We supply front doors to housebuilders and need our own letterbox plate, with a flap on the street face and another on the hall face. Today we stock a different plate for each door thickness, and tenants complain of draughts and rattling.

1. One product fits doors 44 to 70 mm thick, with nothing cut to length on site.
2. Our doors are already machined: a 260 x 46 mm cut-out, with an 11 mm through hole at each end, on 275 mm centres. The plate must use and hide these.
3. A C4 envelope (229 mm wide) passes unfolded, and so does a packet 30 mm thick.
4. The face is at most 330 x 80 mm. Shut, neither side stands more than 20 mm off the door.
5. The street flap lifts with 4 N or less at its edge and opens at least 120 degrees. An ordinary letter pushes the hall flap open. Both shut by themselves from any angle.
6. The street flap stays shut under 100 Pa of suction, about a 13 m/s wind. Rain and draughts stay out.
7. A 70 N push or pull at the middle of a flap does no damage. Life is 20,000 openings, from -20 to 60 °C.
8. One fitter mounts it from the hall with a hand screwdriver. Nothing can be undone from the street.
9. Both flaps are gold, to match our handles, and the colour must not flake in ten years outdoors.
10. Mass is at most 0.65 kg, as it hangs on thin door skins.
11. We need 100,000 a year, at a factory cost under 22 dollars.
12. The maker moulds plastics and does light metalwork. Its moulds can carry two sliding cores at most, and its assembly line has no room for glue to cure.

## Design

**What the brief comes down to**

The slot needs more than 229 x 30 mm clear inside a 260 x 46 mm cut-out, so two nested sleeve walls, their play and their draft share at most 8 mm above and below the slot. The sleeve must also change length by 26 mm. I design for doors of 40 to 80 mm, which leaves room for cladding and odd doors. For strength I take 80 N on a flap: pushed in at its face, or pulled out or down at its hinge.

**Lining a door of unknown thickness**

1. *Two sleeves, one sliding in the other.* A single sleeve has to fit the thinnest door, so at 44 mm long it leaves 26 mm of a 70 mm door bare, where mail catches and rain soaks in. I give each frame a sleeve: 41.2 mm long on the hall side and 44 mm on the street side. An 80 mm door with its gasket puts the frames' backs 81.5 mm apart, which leaves 41.2 + 44 - 81.5 = 3.7 mm of overlap.

2. *The street sleeve is the inner one.* The joint then steps away from incoming mail. Its bore has 1 degree of draft, so the floor falls to the street. The bore is narrowest at its end, at 247 x 33 mm. The outer sleeve measures 258 x 44 mm, 1 mm a side inside the cut-out.

3. *Frames in black ABS.* The sleeves alone hold about 100 cm³. That is 0.1 kg in ABS. In zinc, even with walls half as thick, it is 0.33 kg, which takes the plate from 0.58 to 0.81 kg. Moulding also forms lugs, seats and sockets in one shot, which serves the cost. The main walls are 2 to 3 mm.

**Clamping from the hall only**

4. *Long nuts instead of long screws.* A screw that reaches a short nut in the street frame through a 70 mm door is 26 mm too long at 44 mm. I use a sleeve nut 48.2 mm long under its head, with its thread at the hall end, and an M4 x 55 screw. On an 80 mm door 8.4 mm of full thread engage. On a 40 mm door the screw runs up the nut's clearance bore and ends 1.3 mm short of the cover.

5. *Closed on the street side.* A hexagon neck stops each nut from turning, and a welded cover shuts its socket. Ultrasonic welding needs no curing time.

**Flaps that look solid and weigh little**

6. *Hollow aluminium extrusion.* Anodising is part of the metal's surface, so it has no paint or plating to flake. A solid flap of this shape weighs about 134 g more (174 mm² of hollow x 285 mm x 2.7 g/cm³), which takes the plate from 0.58 to 0.85 kg. A single skin would save more, but its open back would catch letters and give the seal nothing flat to land on. I keep a flat back and 1.2 mm walls.

7. *One flap, one pair of caps and one spring design for both sides.* This halves the tools and serves the cost. The ABS caps close the sawn ends and cover the hinge pins.

8. *Hinge axis at the centre of the flap's round top.* The 5 mm radius turns 0.8 mm in front of the frame. The frame ends 2 mm above the axis, so the crowned face can swing up to 180 degrees.

9. *Room for heat.* ABS moves about 67 millionths per degree more than aluminium. Over 287 mm and 40 degrees of cooling that is 0.8 mm. The lugs have 0.8 mm inside and 1.0 mm outside at each end, so half or more is left for sawing and moulding errors.

**Shutting against wind, yet opening for a letter**

10. *Springs, since weight is not enough.* When shut, the flap's weight gives only about 4 N mm. The seal's lip encloses 264 x 50 mm, centred 31 mm below the hinge, so 100 Pa pulls with 0.0001 x 264 x 50 x 31 = 41 N mm.

11. *Long coils inside the hinge.* Each flap has two springs of 0.9 mm stainless wire with 48 turns, at 0.158 N mm a degree. Wound 290 degrees, the street pair gives 92 N mm shut. At 180 degrees open each gives 74 N mm, a nominal 1,040 MPa in the wire. Ten turns with the same shut force would reach about 2,500 MPa.

12. *The hall flap is wound half a turn less.* It shuts with about 39 N mm, so a letter at mid-slot starts it with 39 / 31 = 1.3 N.

13. *A soft lip that points outwards.* Wind presses it onto the flap. I estimate that bending it 0.7 mm takes 34 N mm, and up to 63 with high friction, of the 96 available. Two gaps in the bottom lip drain the slot. Two brushes meet in mid-slot against draughts, and a foam gasket seals the street frame to the door.

**How each piece is made**

- Frames: injection moulded along the sleeve, with two side cores for the hinge holes. Windows behind the brush tabs avoid further cores.
- Flaps: extruded, sawn, drilled for the caps' buttons, polished and anodised.
- Caps: injection moulded along their plugs, in handed pairs, with side cores for the snap buttons.
- Hinge pins: acetal, parted along the axis, with slots and keyways that follow the pull.
- Springs: coiled on a wire former.
- Sleeve nuts: moulded in nylon, then tapped.
- Nut covers: moulded in ABS, to weld to the frame.
- Flap seal: compression moulded in EPDM.
- Gasket: die-cut from self-adhesive foam.
- Bought: two brush strips 256 x 24 mm, two M4 x 55 countersunk screws and a strip of low-tack tape.

**Putting it together**

1. Drop the nuts into the street frame, weld on their covers, press in the seal and stick on the gasket.
2. Slide the brushes into the hall frame.
3. Push each spring onto its pin until the split barb snaps out behind it.
4. Hold a flap shut between its lugs and enter pin and spring from each end. Wind the pin by its slot, 290 degrees for the street and 110 for the hall, then push its hexagon home. The slot stands level at both settings.
5. Snap on the caps.
6. Nest the halves, run in the screws and pack the strip of tape with the plate. On site the fitter lifts the hall flap and tapes it up to reach the screws.

**Check against the brief**

- Doors 44 to 70 mm: met, 40 to 80.
- Existing cut-out and holes: met; the 308 x 66 mm frames cover them.
- Mail: met for size, 247 x 33 mm at the narrowest for 229 x 30 mm.
- Face and projection: met, 308 x 70 mm of 330 x 80; 15.8 mm in the hall and 17.3 mm in the street, of 20.
- Lifting force: met, 2.5 N at most, of 4 N. Near 110 degrees, springs and weight give about 165 N mm over 65 mm.
- Opening angle and self-closing: met, 180 degrees for 120, with 39 N mm or more left to shut either flap at every angle. The last 0.7 mm, into the seal, is to be tested.
- Letter opens the hall flap: to be tested with thin envelopes.
- 100 Pa suction: to be tested. On paper a shut flap holds, 41 + 34 = 75 of 96 N mm, but with high friction at the seal (41 + 63 = 104) it may not close fully in such a wind. So the lip must be thinned from 0.9 to 0.8 mm before release, which cuts 63 to about 63 x (0.8 / 0.9)³ = 44 and the sum to 85.
- Rain and draughts: to be tested.
- Rattling: to be tested. The hall flap lands on bare ribs, which need soft pads if it rattles.
- 70 N: to be tested. At 80 N, lugs 4 mm wide would reach some 49 MPa at two notches, against about 42 for ABS, and about 27 for ABS at 60 °C. So the lugs are 8 mm wide, with caps and pin hexagons to match, which brings the notches to 49 x 4 / 8 = 25 MPa, or 21 at 70 N.
- 20,000 openings: to be tested.
- -20 to 60 °C: hinge gaps met; the plastics are to be tested.
- Hall-side fitting: to be tested. The screws are driven from the hall, but one hand steadies the street half in the open door until they bite, and nothing on the plate holds the sprung hall flap up meanwhile. So a strip of low-tack tape is packed with the plate to hold it against the door above, where it pulls with only 92 / 65 = 1.4 N.
- Nothing to undo outside: missed in part. The clamping is shut in, but with the street flap lifted its cap buttons can be pressed and the flap taken off. Before release the caps must be fastened so that they can't be taken off from the street. Still to be worked out is a fastener that holds in their plug walls, which draft thins to about 1.0 to 1.2 mm inside the flap, fits a hollow at most 3.6 mm deep and can't be drawn out again.
- Gold for ten years: missed in part. The caps are black, 11.5 mm at each end of a flap, so they must be moulded in gold-coloured ABS unless the buyer accepts black. The anodising is to be tested, and the buyer must be asked for a handle to match the gold to.
- Mass: met, 0.58 kg of 0.65.
- Cost: not costed. Shared flaps, caps and springs and moulded frames serve it; polishing and anodising hollow flaps work against it.
- 100,000 a year: not shown. Mould cavities and cycle times have to be worked out, and a jig for winding 400,000 pins.
- Two sliding cores, no curing: met, with two in a frame's mould and one for each cap of a pair; nothing is glued but the self-adhesive gasket.

The model doesn't have that cap fastener yet: its caps are held by the buttons alone. It doesn't show the thinner seal lip or the strip of tape either.

Some weak spots stay open. Walls run from 1.1 mm at the seal groove to about 4 mm at bosses and 5.6 mm behind the lugs' holes, which may sink and must then be cored out. Some mould shut-offs have only 0.5 degrees and will wear, so they need more draft or hardened, replaceable inserts. The pins must be wound by hand. Only the screws stop the sleeves from parting.

design.py (build123d, millimetres) builds the pieces and their assembly, and ends with product, the parts list, where each made piece names the folder of its shop programs. Its other words: bodies: what moves as one, the first standing still; joins: how the copies of a body hold; joints: a tree, each at 0 in the pose drawn; after: joints that move first; holds_by: the pair that keeps a setting, or hand, or load; stops: copies that meet at the end of a range; springs: their two ends; order: each copy with the way it comes from, and how far; show: about six seconds of the product at work; stands: false if it is held, hung or bolted down; mounted: what a wall, door or bench holds; comes_out: pulls right out; bends: pressed aside as the other moves; yearly: how many are made in a year; spec: the ratings, loads, sizes and flows of such a product.

FILE: design.py
"""Telescopic letter plate: two moulded frames whose sleeves nest, each with a sprung aluminium flap."""
from math import atan2, degrees, hypot, radians, sqrt, tan

from build123d import *


LENGTH, HEIGHT = 308, 70  # the length leaves room for hinge lugs 8 wide
DOOR_MIN, DOOR_MAX = 40, 80
AJAR = 13
SWING = 180
DRAFT = 0.5
PLAY = 0.2  # of the slip fits
ROOT_R, RAMP = 0.6, 15  # inside corners, and the slope of barbs

# Flap and end caps
FLAP_L = 285
KNUCKLE_R, NOSE_R = 5, 2.5  # top and bottom edge
FACE_R, CROWN = 250, 7  # the face is an arc that stands CROWN in front of the hinge axis
CHEEK_T, CAP_EDGE_R, NOTCH_DROP, NOTCH_GAP = 1.7, 1.5, 3, 0.5
FLAP_WALL, TIP_R, FLAP_BACK = 1.2, 0.4, 1  # the flat back lies FLAP_BACK in front of the hinge axis
VOID_TOP, VOID_BOTTOM, VOID_R = 5, 62.5, 0.7  # the flap's hollow, below the hinge axis
BORE_D = 6.4  # hinge channel, open below
CAP_SKIN, PLUG_W, PLUG_T, PLUG_L, PLUG_PLAY = 1.8, 8, 1.4, 12, 0.05  # a cap plugs into both ends of the hollow
ARM_W, ARM_T, ARM_L, BUTTON_D, CATCH = 6, 1.5, 9, 3.7, 0.7  # and its two snap arms catch in the flap's back
SNAP_HOLE_D, SNAP_X, SNAP_DROPS = 4, 6, (20, 43)
RELIEF_D, RELIEF_DEPTH = 5.6, 0.5  # pocket inside the cheek for the vestige of the hinge pin's gate

# Frames
PLATE_H, PLATE_T, PLATE_R = 66, 3, 1
SLOT_Z = 34  # middle of plate and slot, above the flap's bottom edge
FLAP_GAP = 0.8
LUG_GAP, CHEEK_GAP = 0.8, 1  # take the sawing and moulding tolerances, and the frame's shrinking in frost and growth in sun
LUG_DROP, CHIN_ANGLE, LEG_SLOT_W, LEG_SLOT_DROP = 6.3, 30, 2.7, 4.7  # the spring's leg goes in through a slot in the lug
STOP_L, STOP_T, STOP_X, STOP_Z = 8, 1.6, 137, -28.5  # ribs on which the shut flap lands
SLEEVE_L, SLEEVE_H, SLEEVE_R = 258, 44, 6  # outside of the female sleeve, for a 260 x 46 door cut-out with an 11 hole at each fixing
FIXING_CENTRES = 275
WALL, SLEEVE_PLAY, MALE_L = 2, 0.3, 44
FALL = 1  # draft of the male sleeve's bore, whose floor drains to the street
RIM_H, RIM_WALL, GROOVE_W = 5, 1.3, 1.4  # grooved rim round the outer opening
SOCKET_D, SOCKET_H, COVER_T, SPIGOT_H, SPIGOT_T = 15.4, 3.8, 1.2, 0.8, 1.5  # closed room for a sleeve nut's head
RIDGE_H, RIDGE_W = 0.4, 0.7  # energy director of the cover's ultrasonic weld
SCREW_HOLE_D, SINK_D, BOSS_D, BOSS_H = 4.5, 8.4, 13, 5.3  # for an M4 countersunk screw
POCKET_D, POCKET_H = 9, 4  # takes the sleeve nut's end on the thinnest doors
BEAD_H, RIB_T = 0.7, 1.5  # brush seats
TABS, TAB_PITCH, TAB_L, TAB_REACH, SHUT_OFF = 4, 64, 16, 1.6, 3

# Seals and brushes
GASKET_L, GASKET_H, GASKET_R, GASKET_T = 300, 60, 12, 2
SQUEEZE_MIN, SQUEEZE_MAX = 0.25, 0.4  # of the gasket against the door, set by the screws
GASKET_HOLE_D, GASKET_GAP = 9.5, 0.7  # the female sleeve's end enters the gasket on the thinnest doors
FOOT_T, FOOT_NOSE, FOOT_H, SHOULDER = 1.7, 0.9, 4, 1.2  # the flap seal's foot is squeezed into the groove
LIP_T, LIP_REACH, LIP_PRESS = 0.9, 5.8, 0.7
WEEP_W, WEEP_PITCH = 4, 120  # two drains in the bottom lip
BRUSH_L, BRUSH_H, SPINE_H, SPINE_T = 256, 24, 3, 2.5
BRISTLE_T, TUFT_PITCH, TUFT_GAP = 1, 4, 0.3

# Sleeve nut and its DIN 965 M4 x 55 screw
NUT_D = 8.8
NUT_HEAD_D, NUT_HEAD_R, NUT_NECK_L, NUT_BORE_D, THREAD_L = 12.6, 0.6, 2.8, 5.2, 13
NUT_FLAT_X = 5.7  # the head is gated on this flat, which keeps the vestige off the socket's wall
FUNNEL_D, FUNNEL_L = 7, 2  # leads the screw into the thread
THREAD_D, THREAD_PITCH, SCREW_L, SCREW_HEAD_D, SCREW_HEAD_H, RECESS_W = 4, 0.7, 55, 7.5, 2.2, 1

# Hinge pin and torsion spring
PIN_AF, JOURNAL_D, JOURNAL_L, DRIVE_DEPTH = 6.2, 6.1, 12, 1.5
MANDREL_D, MANDREL_L, BARB_D, BARB_L, KEYWAY_W, KEYWAY_DEPTH = 3.2, 48.5, 4.2, 2.5, 1.1, 1.3
SPLIT_W, SPLIT_L = 1.2, 7.5  # the mandrel ends in two prongs, which close as the coil passes their barb
WIRE_D, COIL_R, COIL_PITCH, COIL_TURNS = 0.9, 2.25, 0.95, 48
HOOK_R, PIN_LEG_L, FLAP_LEG_L = 1, 8, 4
PRELOAD = 290  # degrees of wind-up with the outer flap shut
INNER_EASE = 180  # the inner flap has the same springs, wound half a turn less so that a letter opens it

# Worked out
SLOPE = tan(radians(DRAFT))
FLAP_DROP = HEIGHT - KNUCKLE_R
HINGE_Y, HINGE_Z = -(PLATE_T + FLAP_GAP + KNUCKLE_R), FLAP_DROP - SLOT_Z
FACE_CENTRE = Vector(FACE_R - CROWN, -sqrt((FACE_R - KNUCKLE_R) ** 2 - (FACE_R - CROWN) ** 2))
VOID_BACK, STOP_H = FLAP_BACK + FLAP_WALL, FLAP_GAP + KNUCKLE_R + FLAP_BACK
SNAP_HOLES = [(side * (FLAP_L / 2 - SNAP_X), -drop) for side in (-1, 1) for drop in SNAP_DROPS]
CAP_W = (LENGTH - FLAP_L) / 2
CAP_ROOM = CAP_W - CHEEK_T
LUG_X, LUG_W = FLAP_L / 2 + LUG_GAP, CAP_ROOM - LUG_GAP - CHEEK_GAP
PIN_X, PIN_HEAD_L = FLAP_L / 2 + PLAY, CAP_ROOM - 2 * PLAY
SPAN = DOOR_MIN + GASKET_T * (1 - SQUEEZE_MAX)  # between the frames' backs, pushed right home
STROKE = DOOR_MAX + GASKET_T * (1 - SQUEEZE_MIN) - SPAN
MALE_INSET = WALL + SPAN * SLOPE + SLEEVE_PLAY
GROOVE_INSET = MALE_INSET + WALL - RIM_WALL - GROOVE_W / 2  # its middle line
GROOVE_Z, LIP_RISE = SLEEVE_H / 2 - GROOVE_INSET, STOP_H - RIM_H + LIP_PRESS
NUT_L, NUT_HEAD_H = PLATE_T + SPAN + POCKET_H, SOCKET_H - SPIGOT_H - PLAY
SEAT_Z, SEAT_X, SEAT_T = BRUSH_H + PLAY / 2, BRUSH_L / 2 + PLAY, SPINE_T + PLAY  # the room for a brush's spine
COIL_X = PLAY - JOURNAL_L - HOOK_R  # first turn, from the flap's end
COIL_START_ANGLE = 180 - degrees(atan2(HOOK_R, COIL_R))
COIL_START = Vector(COIL_X, COIL_R, 0).rotate(Axis.X, COIL_START_ANGLE)
PIN_LEG_TIP = Vector(COIL_X + HOOK_R + PIN_LEG_L, -hypot(COIL_R, HOOK_R), 0)
INNER_WIND = AJAR - INNER_EASE
FIXINGS = [(side * FIXING_CENTRES / 2, 0) for side in (-1, 1)]
PLATE_FACE, RIM_FACE = Plane.XZ.offset(PLATE_T), Plane.XZ.offset(PLATE_T + RIM_H)
RIGHT, LEFT = Pos(FLAP_L / 2, 0, 0), Pos(-FLAP_L / 2, 0, 0)
BELOW, ABOVE = (Align.CENTER, Align.MAX), (Align.CENTER, Align.MIN)


def side_outline():
    """Flap and cap seen from the end, about the hinge axis: round top, crowned face, flat back."""
    tangent = -FACE_CENTRE.normalized() * KNUCKLE_R
    nose = (FACE_CENTRE.X - sqrt(FACE_R**2 - (FLAP_DROP + FACE_CENTRE.Y) ** 2), -FLAP_DROP)
    with BuildSketch() as side:
        with BuildLine():
            ThreePointArc((KNUCKLE_R, 0), (0, KNUCKLE_R), tangent)
            ThreePointArc(tangent, (-CROWN, FACE_CENTRE.Y), nose)
            Polyline(nose, (KNUCKLE_R, -FLAP_DROP), (KNUCKLE_R, 0))
        make_face()
        fillet(side.vertices().group_by(Axis.Y)[0], NOSE_R)
    return side.sketch


def behind_face(wall, top, bottom):
    """All that lies more than wall behind the flap's face, from top to bottom below the hinge axis."""
    with BuildSketch() as room:
        with Locations(FACE_CENTRE):
            Circle(FACE_R - wall)
        with Locations((0, -top)):
            Rectangle(HEIGHT, bottom - top, align=BELOW, mode=Mode.INTERSECT)
    return room.sketch


def void_outline(play=0):
    """The hollow between the flap's face and its back, less play all round."""
    with BuildSketch() as void:
        add(behind_face(FLAP_WALL + play, VOID_TOP + play, VOID_BOTTOM - play))
        split(bisect_by=Plane.YZ.offset(-VOID_BACK - play), keep=Keep.BOTTOM)
        fillet(void.vertices(), VOID_R - play)
    return void.sketch


def flap_section():
    """The extrusion. Its back is flat down to the nose, for the post to slide off and the seal to lie on."""
    with BuildSketch() as curl:  # back of the hinge channel; the spring's leg bears on its edge
        Circle(KNUCKLE_R)
        split(bisect_by=Plane.YZ.offset(COIL_R + WIRE_D / 2))
    with BuildSketch() as section:
        add(side_outline())
        with Locations((-FLAP_BACK, 0)):
            Rectangle(HEIGHT, HEIGHT, align=(Align.MIN, Align.MAX), mode=Mode.SUBTRACT)
        fillet(section.vertices().group_by(Axis.Y)[0].sort_by(Axis.X)[-1], FLAP_WALL)
        add(curl.sketch)
        Circle(BORE_D / 2, mode=Mode.SUBTRACT)
        fillet(section.vertices().filter_by_position(Axis.Y, -KNUCKLE_R, -TIP_R), TIP_R)
        add(void_outline(), mode=Mode.SUBTRACT)
    return section.sketch


def make_flap():
    """Origin: middle of the hinge axis."""
    with BuildPart() as flap:
        with BuildSketch(Plane.YZ):
            add(flap_section())
        extrude(amount=FLAP_L / 2, both=True)
        with BuildSketch(Plane.XZ.offset(FLAP_BACK)):
            with Locations(SNAP_HOLES):
                Circle(SNAP_HOLE_D / 2)
        extrude(amount=FLAP_WALL, mode=Mode.SUBTRACT)
    return flap.part


def snap_arm():
    """Springs from the right cap's cheek; its button is ramped on the way in and square behind."""
    with BuildPart() as arm:
        with BuildSketch(Plane.XZ.offset(VOID_BACK - CATCH)):
            with Locations((-SNAP_X, 0)):
                Circle(BUTTON_D / 2)
        extrude(amount=CATCH + ARM_T / 2)
        split(bisect_by=Plane((BUTTON_D / 2 - SNAP_X, CATCH - VOID_BACK, 0), z_dir=Vector(0, -1, 0).rotate(Axis.Z, RAMP)))
        with BuildSketch(Plane.YZ.offset(CAP_ROOM)):
            with Locations((-VOID_BACK - ARM_T / 2, 0)):
                RectangleRounded(ARM_T, ARM_W, TIP_R)
        extrude(amount=-CAP_ROOM - ARM_L, taper=DRAFT)
    return arm.part


def gate_relief():
    """The pocket in the right cap's cheek. The hinge pin's hexagon bears on the land round it."""
    with BuildPart() as relief:
        with BuildSketch(Plane.YZ.offset(CAP_ROOM)):
            Circle(RELIEF_D / 2)
        extrude(amount=RELIEF_DEPTH, taper=RAMP)
    return relief.part


def make_right_cap():
    """Origin: the hinge axis at the flap's end."""
    with BuildPart() as hollow:  # with the notch for the frame's lug
        with BuildSketch(Plane.YZ):
            add(behind_face(CAP_SKIN, 0, FLAP_DROP - CAP_SKIN))
            Circle(KNUCKLE_R + NOTCH_GAP)
            with Locations((0, -NOTCH_DROP)):
                Rectangle(HEIGHT, HEIGHT, align=ABOVE)
        extrude(amount=CAP_ROOM, taper=2 * DRAFT)
        fillet(hollow.faces().sort_by(Axis.X)[-1].edges(), ROOT_R)
    with BuildPart() as cap:
        with BuildSketch(Plane.YZ):
            add(side_outline())
        extrude(amount=CAP_W, taper=DRAFT)
        fillet(cap.faces().sort_by(Axis.X)[-1].edges(), CAP_EDGE_R)
        add([hollow.part, gate_relief()], mode=Mode.SUBTRACT)
        with BuildSketch(Plane.YZ.offset(CAP_ROOM)):  # plugs, cored out to channels
            add(void_outline(PLUG_PLAY))
            add(behind_face(0, VOID_TOP + PLUG_W, VOID_BOTTOM - PLUG_W), mode=Mode.SUBTRACT)
            for top in (VOID_TOP, VOID_BOTTOM - PLUG_W):
                add(behind_face(FLAP_WALL + PLUG_T, top + PLUG_T, top + PLUG_W - PLUG_T), mode=Mode.SUBTRACT)
        extrude(amount=-CAP_ROOM - PLUG_L, taper=DRAFT)
        with Locations([(0, 0, -drop) for drop in SNAP_DROPS]):
            add(snap_arm())
    return cap.part


def make_left_cap():
    return mirror(make_right_cap(), Plane.YZ)


def sleeve_outline(inset):
    """The female sleeve's outside, less inset all round."""
    with BuildSketch() as outline:
        RectangleRounded(SLEEVE_L - 2 * inset, SLEEVE_H - 2 * inset, SLEEVE_R - inset)
    return outline.sketch


def sleeve_block(inset, front, back, draft=DRAFT):
    """A drafted block that reaches to front and back of a frame's back face, where it is the sleeve's outline less inset."""
    with BuildPart() as block:
        with BuildSketch(Plane.XZ.offset(front)):
            add(sleeve_outline(inset - front * tan(radians(draft))))
        extrude(amount=-front - back, taper=draft)
    return block.part


def hexagon(across_flats):
    with BuildSketch() as outline:
        RegularPolygon(across_flats / 2, 6, major_radius=False, rotation=30)
    return outline.sketch


def lug_wedge():
    """The drafted slab in which the right hinge lug stands."""
    with BuildPart() as wedge:
        with BuildSketch(PLATE_FACE):
            with Locations((LUG_X + LUG_W / 2, HINGE_Z)):
                Rectangle(LUG_W, HEIGHT)
        extrude(amount=FLAP_GAP + 2 * KNUCKLE_R + LUG_GAP, taper=DRAFT)
    return wedge.part


def lug_hole():
    """A hexagon for the hinge pin's head, and the slot through which its spring's leg goes in."""
    with BuildSketch() as hole:
        add(hexagon(PIN_AF + PLAY))
        with Locations(((PIN_AF + PLAY) / 2, 0)):
            RectangleRounded(LEG_SLOT_W, LEG_SLOT_DROP, ROOT_R, align=(Align.MAX, Align.MAX))
    return hole.sketch


def frame_with_sleeve(inset, depth):
    """What both frames share: plate, hinge lugs, flap stops and a sleeve, still solid. Origin: middle of the back face."""
    reach, top = KNUCKLE_R + FLAP_GAP, PLATE_H / 2 - HINGE_Z
    chin = Vector(0, -KNUCKLE_R).rotate(Axis.Z, -CHIN_ANGLE)
    heel = (chin.X + (LUG_DROP + chin.Y) / tan(radians(CHIN_ANGLE)), -LUG_DROP)
    with BuildPart() as lug:
        with BuildSketch(Plane.YZ.shift_origin((0, HINGE_Y, HINGE_Z))):
            Circle(KNUCKLE_R)
            Polygon(chin, heel, (reach, -LUG_DROP - reach * SLOPE), (reach, top), (0, top), align=None)
            add(lug_hole(), mode=Mode.SUBTRACT)
        extrude(amount=LENGTH / 2)
        add(lug_wedge(), mode=Mode.INTERSECT)
    with BuildPart() as plate:
        with BuildSketch(PLATE_FACE):
            RectangleRounded(LENGTH, PLATE_H, PLATE_R)
        extrude(amount=-PLATE_T, taper=2 * DRAFT)
        add(lug.part)
        mirror(lug.part, Plane.YZ)
        with BuildSketch(PLATE_FACE):
            with Locations((-STOP_X, STOP_Z), (STOP_X, STOP_Z)):
                SlotOverall(STOP_L, STOP_T)
        extrude(amount=STOP_H, taper=DRAFT)
        add(sleeve_block(inset, 0, depth))
        roots = plate.edges().filter_by_position(Axis.Y, -PLATE_T - ROOT_R, ROOT_R).filter_by(lambda edge: edge.is_interior)
        fillet(roots, ROOT_R)
    return plate.part


def make_outer_frame():
    """Carries the male sleeve, so that the joint steps down and away from post and rain."""
    with BuildPart() as frame:
        add(frame_with_sleeve(MALE_INSET, MALE_L))
        with BuildSketch(PLATE_FACE):  # rim round the opening
            add(sleeve_outline(GROOVE_INSET - GROOVE_W / 2 - RIM_WALL))
        extrude(amount=RIM_H, taper=DRAFT)
        with BuildSketch(PLATE_FACE):  # groove for the flap seal
            add(sleeve_outline(GROOVE_INSET - GROOVE_W / 2))
            add(sleeve_outline(GROOVE_INSET + GROOVE_W / 2), mode=Mode.SUBTRACT)
        extrude(amount=RIM_H, taper=-DRAFT, mode=Mode.SUBTRACT)
        add(sleeve_block(MALE_INSET + WALL, PLATE_T + RIM_H, MALE_L, FALL), mode=Mode.SUBTRACT)
        with BuildSketch(PLATE_FACE):  # sockets for the heads of the sleeve nuts
            with Locations(FIXINGS):
                Circle(SOCKET_D / 2)
        extrude(amount=SOCKET_H, taper=DRAFT)
        with BuildSketch(PLATE_FACE):
            with Locations(FIXINGS):
                Circle((NUT_HEAD_D + PLAY) / 2)
        extrude(amount=SOCKET_H, taper=-DRAFT, mode=Mode.SUBTRACT)
        with BuildSketch(Plane.XZ):  # the sleeve nuts are keyed in these
            with Locations(FIXINGS):
                add(hexagon(NUT_D + PLAY))
        extrude(amount=PLATE_T, mode=Mode.SUBTRACT)
    return frame.part


def back_openings():
    """What is open to the inner frame's back: a window behind each brush tab, and a pocket in each screw boss."""
    with BuildPart() as openings:
        with BuildSketch(PLATE_FACE.offset(SEAT_T)):
            with GridLocations(TAB_PITCH, 2 * SEAT_Z - TAB_REACH, TABS, 2):
                Rectangle(TAB_L, TAB_REACH)
        extrude(amount=-SEAT_T - PLATE_T - ROOT_R, taper=-SHUT_OFF)
        with BuildSketch(Plane.XZ):
            with Locations(FIXINGS):
                Circle(POCKET_D / 2)
        extrude(amount=POCKET_H, taper=2 * DRAFT)
    return openings.part


def make_inner_frame():
    """Carries the female sleeve. The brush spines lie clear of its bore."""
    with BuildPart() as frame:
        add(frame_with_sleeve(0, SPAN))
        with BuildSketch(PLATE_FACE):  # each brush spine lies between this bead and a rib, behind the tabs
            add(sleeve_outline(SLEEVE_H / 2 - SEAT_Z + SPINE_H + PLAY))
        extrude(amount=BEAD_H)
        with BuildSketch(PLATE_FACE):
            with GridLocations(0, 2 * SEAT_Z + RIB_T, 1, 2):
                Rectangle(2 * SEAT_X, RIB_T)
            with Locations((-SEAT_X - RIB_T / 2, 0)), GridLocations(0, 2 * SEAT_Z + RIB_T - TAB_REACH, 1, 2):  # end stops
                Rectangle(RIB_T, TAB_REACH + RIB_T)
        extrude(amount=SEAT_T)
        with BuildSketch(*[Plane.XY.offset(side * (BRUSH_H - SPINE_H / 2)) for side in (-1, 1)]):  # barbs: the spine springs down behind them
            Polygon((SEAT_X, -PLATE_T), (SEAT_X, -PLATE_T - BEAD_H), (SEAT_X + BEAD_H / tan(radians(RAMP)), -PLATE_T), align=None)
        extrude(amount=SPINE_H / 3, both=True)
        with BuildSketch(PLATE_FACE.offset(SEAT_T)):
            with GridLocations(TAB_PITCH, 2 * SEAT_Z + RIB_T - TAB_REACH, TABS, 2):
                Rectangle(TAB_L, TAB_REACH + RIB_T)
        extrude(amount=RIB_T, taper=2 * DRAFT)
        with BuildSketch(PLATE_FACE):
            with Locations(FIXINGS):
                Circle(BOSS_D / 2)
        extrude(amount=BOSS_H, taper=2 * DRAFT)
        with Locations(PLATE_FACE.offset(BOSS_H)), Locations(FIXINGS):
            CounterSinkHole(SCREW_HOLE_D / 2, SINK_D / 2, PLATE_T + BOSS_H, 90)
        add(back_openings(), mode=Mode.SUBTRACT)
        add(sleeve_block(WALL, PLATE_T + BEAD_H, SPAN), mode=Mode.SUBTRACT)
        chamfer(frame.faces().sort_by(Axis.Y)[-1].inner_wires().edges(), ROOT_R)  # leads the male sleeve in
    return frame.part


def make_nut_cover():
    """Shuts a sleeve nut's socket against rain and tampering, and holds the nut in. Origin: middle of the underside."""
    seam_r = (SOCKET_D + NUT_HEAD_D + PLAY) / 4
    with BuildPart() as cover:
        with BuildSketch():
            Circle(SOCKET_D / 2)
        extrude(amount=COVER_T)
        with BuildSketch():
            Circle(NUT_HEAD_D / 2)
            Circle(NUT_HEAD_D / 2 - SPIGOT_T, mode=Mode.SUBTRACT)
        extrude(amount=-SPIGOT_H)
        with BuildSketch(Plane.XZ):  # drawn as moulded: this ridge melts where it overlaps the socket's rim
            Polygon((seam_r - RIDGE_W / 2, 0), (seam_r, -RIDGE_H), (seam_r + RIDGE_W / 2, 0), align=None)
        revolve()
    return cover.part


def make_gasket():
    with BuildPart() as gasket:
        with BuildSketch():
            RectangleRounded(GASKET_L, GASKET_H, GASKET_R)
            add(sleeve_outline(-GASKET_GAP), mode=Mode.SUBTRACT)
            with Locations(FIXINGS):
                Circle(GASKET_HOLE_D / 2, mode=Mode.SUBTRACT)
        extrude(amount=GASKET_T)
    return gasket.part


def make_flap_seal():
    """A loop pushed into the rim's groove. Its lip lies flat and points away from the slot, so that wind presses it on the flap. Origin as the outer frame's."""
    with BuildPart() as seal:
        with BuildSketch(Plane.YZ.shift_origin((0, -PLATE_T - RIM_H, GROOVE_Z))):  # the lip is drawn free: the flap bends it back by LIP_PRESS
            Polygon((-LIP_T, -FOOT_T / 2), (FOOT_H / 2, -FOOT_T / 2), (FOOT_H, -FOOT_NOSE / 2), (FOOT_H, FOOT_NOSE / 2), (FOOT_H / 2, FOOT_T / 2),
                    (0, FOOT_T / 2), (0, SHOULDER), (LIP_T - LIP_RISE, LIP_REACH), (-LIP_RISE, LIP_REACH), (-LIP_T, SHOULDER), align=None)
        sweep(path=(RIM_FACE * sleeve_outline(GROOVE_INSET)).wire())
        with BuildSketch(RIM_FACE):  # weeps
            with Locations((0, -GROOVE_Z - SHOULDER)), GridLocations(WEEP_PITCH, 0, 2, 1):
                Rectangle(WEEP_W, LIP_REACH, align=BELOW)
        extrude(amount=LIP_RISE, mode=Mode.SUBTRACT)
    return seal.part

def make_brush():
    """Origin: the middle of the slot, under the spine."""
    with BuildPart() as brush:
        with BuildSketch(Plane.XZ):
            with Locations((0, BRUSH_H)):
                Rectangle(BRUSH_L, SPINE_H, align=BELOW)
        extrude(amount=SPINE_T)
        with BuildSketch(Plane.XZ.offset(SPINE_T / 2)):
            with Locations((0, BRUSH_H - SPINE_H)), GridLocations(TUFT_PITCH, 0, BRUSH_L // TUFT_PITCH, 1):
                Rectangle(TUFT_PITCH - TUFT_GAP, BRUSH_H - SPINE_H - TUFT_GAP / 2, align=BELOW)
        extrude(amount=BRISTLE_T / 2, both=True)
    return brush.part

def nut_blank():
    """The sleeve nut without its thread. Origin: under the head; the shank points to -z."""
    with BuildPart() as nut:
        with BuildSketch():
            Circle(NUT_HEAD_D / 2)
        extrude(amount=NUT_HEAD_H, taper=2 * DRAFT)
        fillet(nut.edges().sort_by(Axis.Z)[-1], NUT_HEAD_R)
        split(bisect_by=Plane.YZ.offset(NUT_FLAT_X).rotated((0, -2 * DRAFT, 0)), keep=Keep.BOTTOM)
        with BuildSketch():
            add(hexagon(NUT_D))
        extrude(amount=-NUT_NECK_L)
        with BuildSketch(Plane.XY.offset(-NUT_NECK_L)):
            Circle(NUT_D / 2)
        extrude(amount=NUT_NECK_L - NUT_L, taper=DRAFT)
        with BuildSketch(Plane.XY.offset(NUT_HEAD_H)):
            Circle(NUT_BORE_D / 2)
        extrude(amount=THREAD_L - NUT_HEAD_H - NUT_L, taper=DRAFT, mode=Mode.SUBTRACT)
        with BuildSketch(Plane.XY.offset(-NUT_L)):
            Circle(FUNNEL_D / 2)
        with BuildSketch(Plane.XY.offset(FUNNEL_L - NUT_L)):
            Circle(THREAD_D / 2)
        loft(mode=Mode.SUBTRACT)
    return nut.part


def make_sleeve_nut():
    with BuildPart() as nut:
        add(nut_blank())
        Hole(THREAD_D / 2)
    return nut.part


def make_screw():
    """Origin: the top of the head."""
    with BuildPart() as screw:
        with BuildSketch():
            Circle(SCREW_HEAD_D / 2)
        extrude(amount=-SCREW_HEAD_H)
        chamfer(screw.edges().sort_by(Axis.Z)[0], (SCREW_HEAD_D - THREAD_D) / 2)
        with BuildSketch():
            Circle(THREAD_D / 2)
        extrude(amount=-SCREW_L)
        with BuildSketch():
            Rectangle(THREAD_D, RECESS_W)
            Rectangle(RECESS_W, THREAD_D)
        extrude(amount=-SCREW_HEAD_H * 2 / 3, mode=Mode.SUBTRACT)
    return screw.part


def make_hinge_pin():
    """The hexagon is keyed in the lug, the journal carries the flap, and the split barb keeps the spring on the mandrel. Origin: under the hexagon."""
    tip, lead = -JOURNAL_L - MANDREL_L - BARB_L, BARB_L * tan(radians(RAMP))
    with BuildPart() as pin:
        with BuildSketch(Plane.YZ):
            add(hexagon(PIN_AF))
        extrude(amount=PIN_HEAD_L)
        with Locations(Plane.YZ.offset(PIN_HEAD_L / 2)):  # leads the hexagon into the lug
            Cone(JOURNAL_D / 2, JOURNAL_D / 2 + PIN_HEAD_L, PIN_HEAD_L, mode=Mode.INTERSECT)
        with BuildSketch(Plane.YZ):
            Circle(JOURNAL_D / 2)
        extrude(amount=-JOURNAL_L)
        with BuildSketch(Plane.YZ.offset(-JOURNAL_L)):
            Circle(MANDREL_D / 2)
        extrude(amount=-MANDREL_L)
        with BuildSketch(Plane.YZ.offset(-JOURNAL_L - MANDREL_L)):  # the barb stands out only in the way that the prongs give
            Ellipse(MANDREL_D / 2, BARB_D / 2)
        with BuildSketch(Plane.YZ.offset(tip)):
            Ellipse(MANDREL_D / 2 - lead, BARB_D / 2 - lead)
        loft()
        with BuildSketch(Plane.XZ):
            with Locations((tip, 0)):
                SlotOverall(2 * SPLIT_L, SPLIT_W)
        extrude(amount=MANDREL_D, both=True, mode=Mode.SUBTRACT)
        with BuildSketch(Plane.YZ.offset(PIN_HEAD_L)):  # either keyway takes the spring's leg, below the journal's face
            with GridLocations(PIN_AF, 0, 2, 1):
                Rectangle(2 * KEYWAY_DEPTH, KEYWAY_W)
        extrude(amount=-PIN_HEAD_L - JOURNAL_L, mode=Mode.SUBTRACT)
        with BuildSketch(Plane.YZ.offset(PIN_HEAD_L)):  # a screwdriver winds the spring by this slot, which stands level when the wind-up is right
            Rectangle(PIN_AF, KEYWAY_W)
        extrude(amount=-DRIVE_DEPTH, mode=Mode.SUBTRACT)
    return pin.part


def coil_angle(wind):
    return 360 * COIL_TURNS + COIL_START_ANGLE + wind


def coil_end(wind):
    return COIL_X - coil_angle(wind) / 360 * COIL_PITCH


def make_spring(wind, left=False):
    """Origin: the hinge axis at the flap's end."""
    with BuildPart() as spring:
        with BuildSketch(Plane.YZ.offset(COIL_X + COIL_PITCH / 2).rotated((90, 0, 0))):
            Circle(COIL_R + COIL_PITCH / 2)
            Circle(COIL_R - COIL_PITCH / 2, mode=Mode.SUBTRACT)
        extrude(amount=coil_end(wind) - COIL_X - COIL_PITCH)
        with BuildLine() as pin_leg:
            leg = Line(PIN_LEG_TIP, PIN_LEG_TIP - (PIN_LEG_L, 0, 0))
            TangentArc(leg @ 1, COIL_START, tangent=leg % 1)
        with BuildSketch(Plane(PIN_LEG_TIP, z_dir=(1, 0, 0))):
            Circle(WIRE_D / 2)
        sweep(path=pin_leg.wire())
        with BuildSketch(Plane.XY.rotated((-wind, 0, 0))):  # flap leg
            with Locations((coil_end(wind), COIL_R)):
                Circle(WIRE_D / 2)
        extrude(amount=-FLAP_LEG_L)
    return mirror(spring.part, Plane.YZ) if left else spring.part


INNER = Pos(0, 0, SLOT_Z)
OUTER = Pos(0, SPAN, SLOT_Z) * Rot(0, 0, 180)
INNER_HINGE, OUTER_HINGE = (half * Pos(0, HINGE_Y, HINGE_Z) for half in (INNER, OUTER))
INNER_FLAP, INNER_PINS = INNER_HINGE * Rot(-AJAR, 0, 0), INNER_HINGE * Rot(-INNER_EASE, 0, 0)

if __name__ == "__main__":
    flap, right_cap, left_cap, pin = make_flap(), make_right_cap(), make_left_cap(), make_hinge_pin()
    brush, nut, cover, screw = make_brush(), make_sleeve_nut(), make_nut_cover(), make_screw()
    assembly = Compound(children=[
        OUTER * make_outer_frame(),  # Outer frame-1
        INNER * make_inner_frame(),  # Inner frame-1
        *[place * flap for place in (OUTER_HINGE, INNER_FLAP)],  # Flap
        *[place * RIGHT * right_cap for place in (OUTER_HINGE, INNER_FLAP)],  # Right cap
        *[place * LEFT * left_cap for place in (OUTER_HINGE, INNER_FLAP)],  # Left cap
        *[place * Rot(0, turn, 0) * Pos(PIN_X, 0, 0) * pin for place in (OUTER_HINGE, INNER_PINS) for turn in (0, 180)],  # Hinge pin
        OUTER_HINGE * RIGHT * make_spring(0),  # Outer right spring-1
        OUTER_HINGE * LEFT * make_spring(0, left=True),  # Outer left spring-1
        INNER_PINS * RIGHT * make_spring(INNER_WIND),  # Inner right spring-1
        INNER_PINS * LEFT * make_spring(INNER_WIND, left=True),  # Inner left spring-1
        OUTER * Rot(-90, 0, 0) * make_gasket(),  # Gasket-1
        OUTER * make_flap_seal(),  # Flap seal-1
        *[INNER * Pos(0, -PLATE_T, 0) * Rot(0, turn, 0) * brush for turn in (0, 180)],  # Brush
        *[OUTER * Pos(-x, -PLATE_T, z) * Rot(90, 0, 0) * nut for x, z in FIXINGS],  # Sleeve nut
        *[OUTER * Pos(-x, -PLATE_T - SOCKET_H, z) * Rot(90, 0, 0) * cover for x, z in FIXINGS],  # Nut cover
        *[INNER * Pos(x, -PLATE_T - BOSS_H, z) * Rot(90, 0, 0) * screw for x, z in FIXINGS],  # Screw
    ])


def spring_ends(half, hinge, wind):
    """Both springs of one flap, from the tip of the pin leg to the tip of the flap leg."""
    tips = PIN_LEG_TIP, Vector(coil_end(wind), COIL_R, -FLAP_LEG_L).rotate(Axis.X, -wind)
    for hand, side in (("right", 1), ("left", -1)):
        fixed, moving = ((hinge * Pos(side * (FLAP_L / 2 + tip.X), tip.Y, tip.Z)).position for tip in tips)
        yield {"copy": f"{half.title()} {hand} spring-1", "from": [f"{half} half", fixed], "to": [f"{half} flap", moving]}


def flap_steps(half, n, right, front):
    """Flap between the lugs; each spring onto its pin, and the two in through the lug; caps over the pins."""
    yield {"put": [f"Flap-{n}"], "from": [0, front, 0], "travel": 30}
    for k, (hand, side) in enumerate((("right", right), ("left", -right))):
        yield {"group": f"{half} {hand} pin", "steps": [
            {"put": [f"Hinge pin-{2 * n - 1 + k}"]},
            {"put": [f"{half} {hand} spring-1"], "from": [-side, 0, 0], "travel": 70}]}
        # the pin is also turned by the preload before its hexagon goes home
        yield {"put": [f"@{half} {hand} pin"], "from": [side, 0, 0], "travel": 80}
        yield {"put": [f"{hand.title()} cap-{n}"], "from": [side, 0, 0], "travel": 25}


BLACK_ABS = {"material": "ABS", "finish": "black plastic"}  # a UV-stabilised grade
SPRING_WIRE = {"material": "stainless spring steel 301", "finish": "stainless steel", "flexible": True}
UNSCREWED = 360 * STROKE / THREAD_PITCH
LIFTED = {"inner flap": 90}
product = {
    "name": "Telescopic letter plate",
    "yearly": 100000,
    "pieces": {
        "Outer frame": {"folder": "outer_frame", **BLACK_ABS},
        "Inner frame": {"folder": "inner_frame", **BLACK_ABS},
        "Flap": {"folder": "flap", "material": "aluminium 6063-T6", "finish": "#dab274 polished gold anodised aluminium"},
        "Right cap": {"folder": "right_cap", **BLACK_ABS},
        "Left cap": {"folder": "left_cap", **BLACK_ABS},
        "Hinge pin": {"folder": "hinge_pin", "material": "acetal (POM)", "finish": "black plastic"},
        "Outer right spring": {"folder": "outer_right_spring", **SPRING_WIRE},
        "Outer left spring": {"folder": "outer_left_spring", **SPRING_WIRE},
        "Inner right spring": {"folder": "inner_right_spring", **SPRING_WIRE},
        "Inner left spring": {"folder": "inner_left_spring", **SPRING_WIRE},
        "Gasket": {"folder": "gasket", "material": "foam", "finish": "black foam"},  # self-adhesive closed-cell EPDM
        "Flap seal": {"folder": "flap_seal", "material": "rubber EPDM", "finish": "black rubber"},  # 40 Shore A, so that the springs can bend its lip
        "Sleeve nut": {"folder": "sleeve_nut", "material": "PA6", "finish": "white plastic"},
        "Nut cover": {"folder": "nut_cover", **BLACK_ABS},
        "Brush": {"bought": f"nylon brush strip {BRUSH_L} x {BRUSH_H}, steel spine {SPINE_T} x {SPINE_H}", "finish": "black plastic", "material": "PA6", "grams": 14},
        "Screw": {"bought": f"cross-head countersunk screw DIN 965 M{THREAD_D} x {SCREW_L}, fully threaded, zinc plated",
                  "finish": "zinc steel", "material": "cold-heading steel C10C",
                  "threads": [{"male": True, "d": THREAD_D, "pitch": THREAD_PITCH, "from": [0, 0, -SCREW_HEAD_H], "to": [0, 0, -SCREW_L]}]},
    },
    "bodies": {
        "outer half": ["Outer frame-1"],
        "outer flap": ["Flap-1", "Right cap-1", "Left cap-1"],
        "inner half": ["Inner frame-1", "Brush-1", "Brush-2", "Hinge pin-3", "Hinge pin-4", "Inner right spring-1", "Inner left spring-1"],
        "inner flap": ["Flap-2", "Right cap-2", "Left cap-2"],
        "screw 1": ["Screw-1"],
        "screw 2": ["Screw-2"],
    },
    "joins": [
        *[[f"Flap-{n}", f"{hand} cap-{n}", "snap"] for hand in ("Right", "Left") for n in (1, 2)],
        *[[f"Nut cover-{n}", "Outer frame-1", "weld"] for n in (1, 2)],  # ultrasonic
        *[[f"Brush-{n}", "Inner frame-1", "snap"] for n in (1, 2)],  # the spine bends over the barb, the bristles over the screw boss
        ["Flap seal-1", "Outer frame-1", "press"],  # its foot in the groove
        ["Gasket-1", "Outer frame-1", "glue"],  # by its own adhesive
    ],
    "joints": [
        # the open stop of each flap is the door, 3 to 5 degrees past SWING, which is not drawn
        {"name": "outer flap", "type": "hinge", "on": "outer half", "moves": "outer flap", "at": OUTER_HINGE.position, "axis": [1, 0, 0],
         "range": [0, SWING], "holds_by": "hand"},
        {"name": "inner flap", "type": "hinge", "on": "inner half", "moves": "inner flap", "at": INNER_HINGE.position, "axis": [-1, 0, 0],
         "range": [-AJAR, SWING - AJAR], "holds_by": "posed"},
        *[{"name": f"screw {n}", "type": "screw", "on": "outer half", "moves": f"screw {n}", "at": [x, 0, SLOT_Z], "axis": [0, -1, 0],
           "pitch": THREAD_PITCH, "range": [0, 360 * SCREW_L / THREAD_PITCH], "after": LIFTED, "comes_out": True} for n, (x, _) in enumerate(FIXINGS, 1)],
        # the screws keep this setting by clamping both frames on the door, which is not drawn
        {"name": "sleeve", "type": "slide", "on": "outer half", "moves": "inner half", "at": INNER.position, "axis": [0, -1, 0],
         "range": [0, STROKE], "after": {**LIFTED, "screw 1": UNSCREWED, "screw 2": UNSCREWED}, "holds_by": ["Screw-1", "Inner frame-1"]},
    ],
    "stops": [
        {"joint": "outer flap", "at": 0, "between": ["Flap-1", "Outer frame-1"]},
        {"joint": "inner flap", "at": -AJAR, "between": ["Flap-2", "Inner frame-1"]},
        {"joint": "sleeve", "at": 0, "between": ["Inner frame-1", "Outer frame-1"]},
        {"joint": "sleeve", "at": STROKE, "between": ["Inner frame-1", "Screw-1"]},  # with the screws set for the thickest door
    ],
    "bends": [["Flap seal-1", "Flap-1"]],
    # a spring's fixed leg lies in its hinge pin's keyway, and that pin's split barb snaps out behind its coil
    "springs": [*spring_ends("outer", OUTER_HINGE, 0), *spring_ends("inner", INNER_PINS, INNER_WIND)],
    "order": [
        {"put": ["Outer frame-1"]},
        {"put": ["Sleeve nut-1", "Sleeve nut-2"], "from": [0, 1, 0], "travel": 60},
        {"put": ["Nut cover-1", "Nut cover-2"], "from": [0, 1, 0], "travel": 15},
        {"put": ["Flap seal-1"], "from": [0, 1, 0], "travel": 20},
        {"put": ["Gasket-1"], "from": [0, -1, 0], "travel": 50},
        *flap_steps("Outer", 1, right=-1, front=1),
        {"group": "brushed frame", "steps": [
            {"put": ["Inner frame-1"]},
            *[{"put": [f"Brush-{n}"], "from": [1, 0, 0], "travel": 280} for n in (1, 2)]]},
        {"put": ["@brushed frame"], "from": [0, -1, 0], "travel": 55},
        # the factory fits the inner flap first, and the fitter lifts it to drive the screws
        {"put": ["Screw-1", "Screw-2"], "from": [0, -1, 0], "travel": 70},
        *flap_steps("Inner", 2, right=1, front=-1),
    ],
    "show": [
        {"move": {"inner flap": -AJAR}, "seconds": 0.3},
        {"move": {"outer flap": 140}, "seconds": 1.2},
        {"move": {"inner flap": 100}, "seconds": 1.2},
        {"move": {"sleeve": STROKE, "screw 1": UNSCREWED, "screw 2": UNSCREWED}, "seconds": 1.2},
        {"move": {"sleeve": 0, "screw 1": 0, "screw 2": 0}, "seconds": 1.2},
        {"move": {"inner flap": -AJAR, "outer flap": 0}, "seconds": 1},
    ],
    "stands": False,
    "mounted": ["Outer frame-1", "Inner frame-1"],
    "spec": {
        "size": [LENGTH, None, HEIGHT],
        "mates": [["Inner frame-1", f"holes {FIXING_CENTRES}"]],
        # a brief push on the face, and a brief pull down and outward at the hinge, which the sleeve nuts pass to the door
        "loads": [{"on": "Flap-1", "newtons": 80, "way": [0, -1, 0]},
                  *[{"on": "Flap-1", "newtons": 80, "way": way, "at": OUTER_HINGE.position} for way in ([0, 0, -1], [0, 1, 0])]],
    },
}
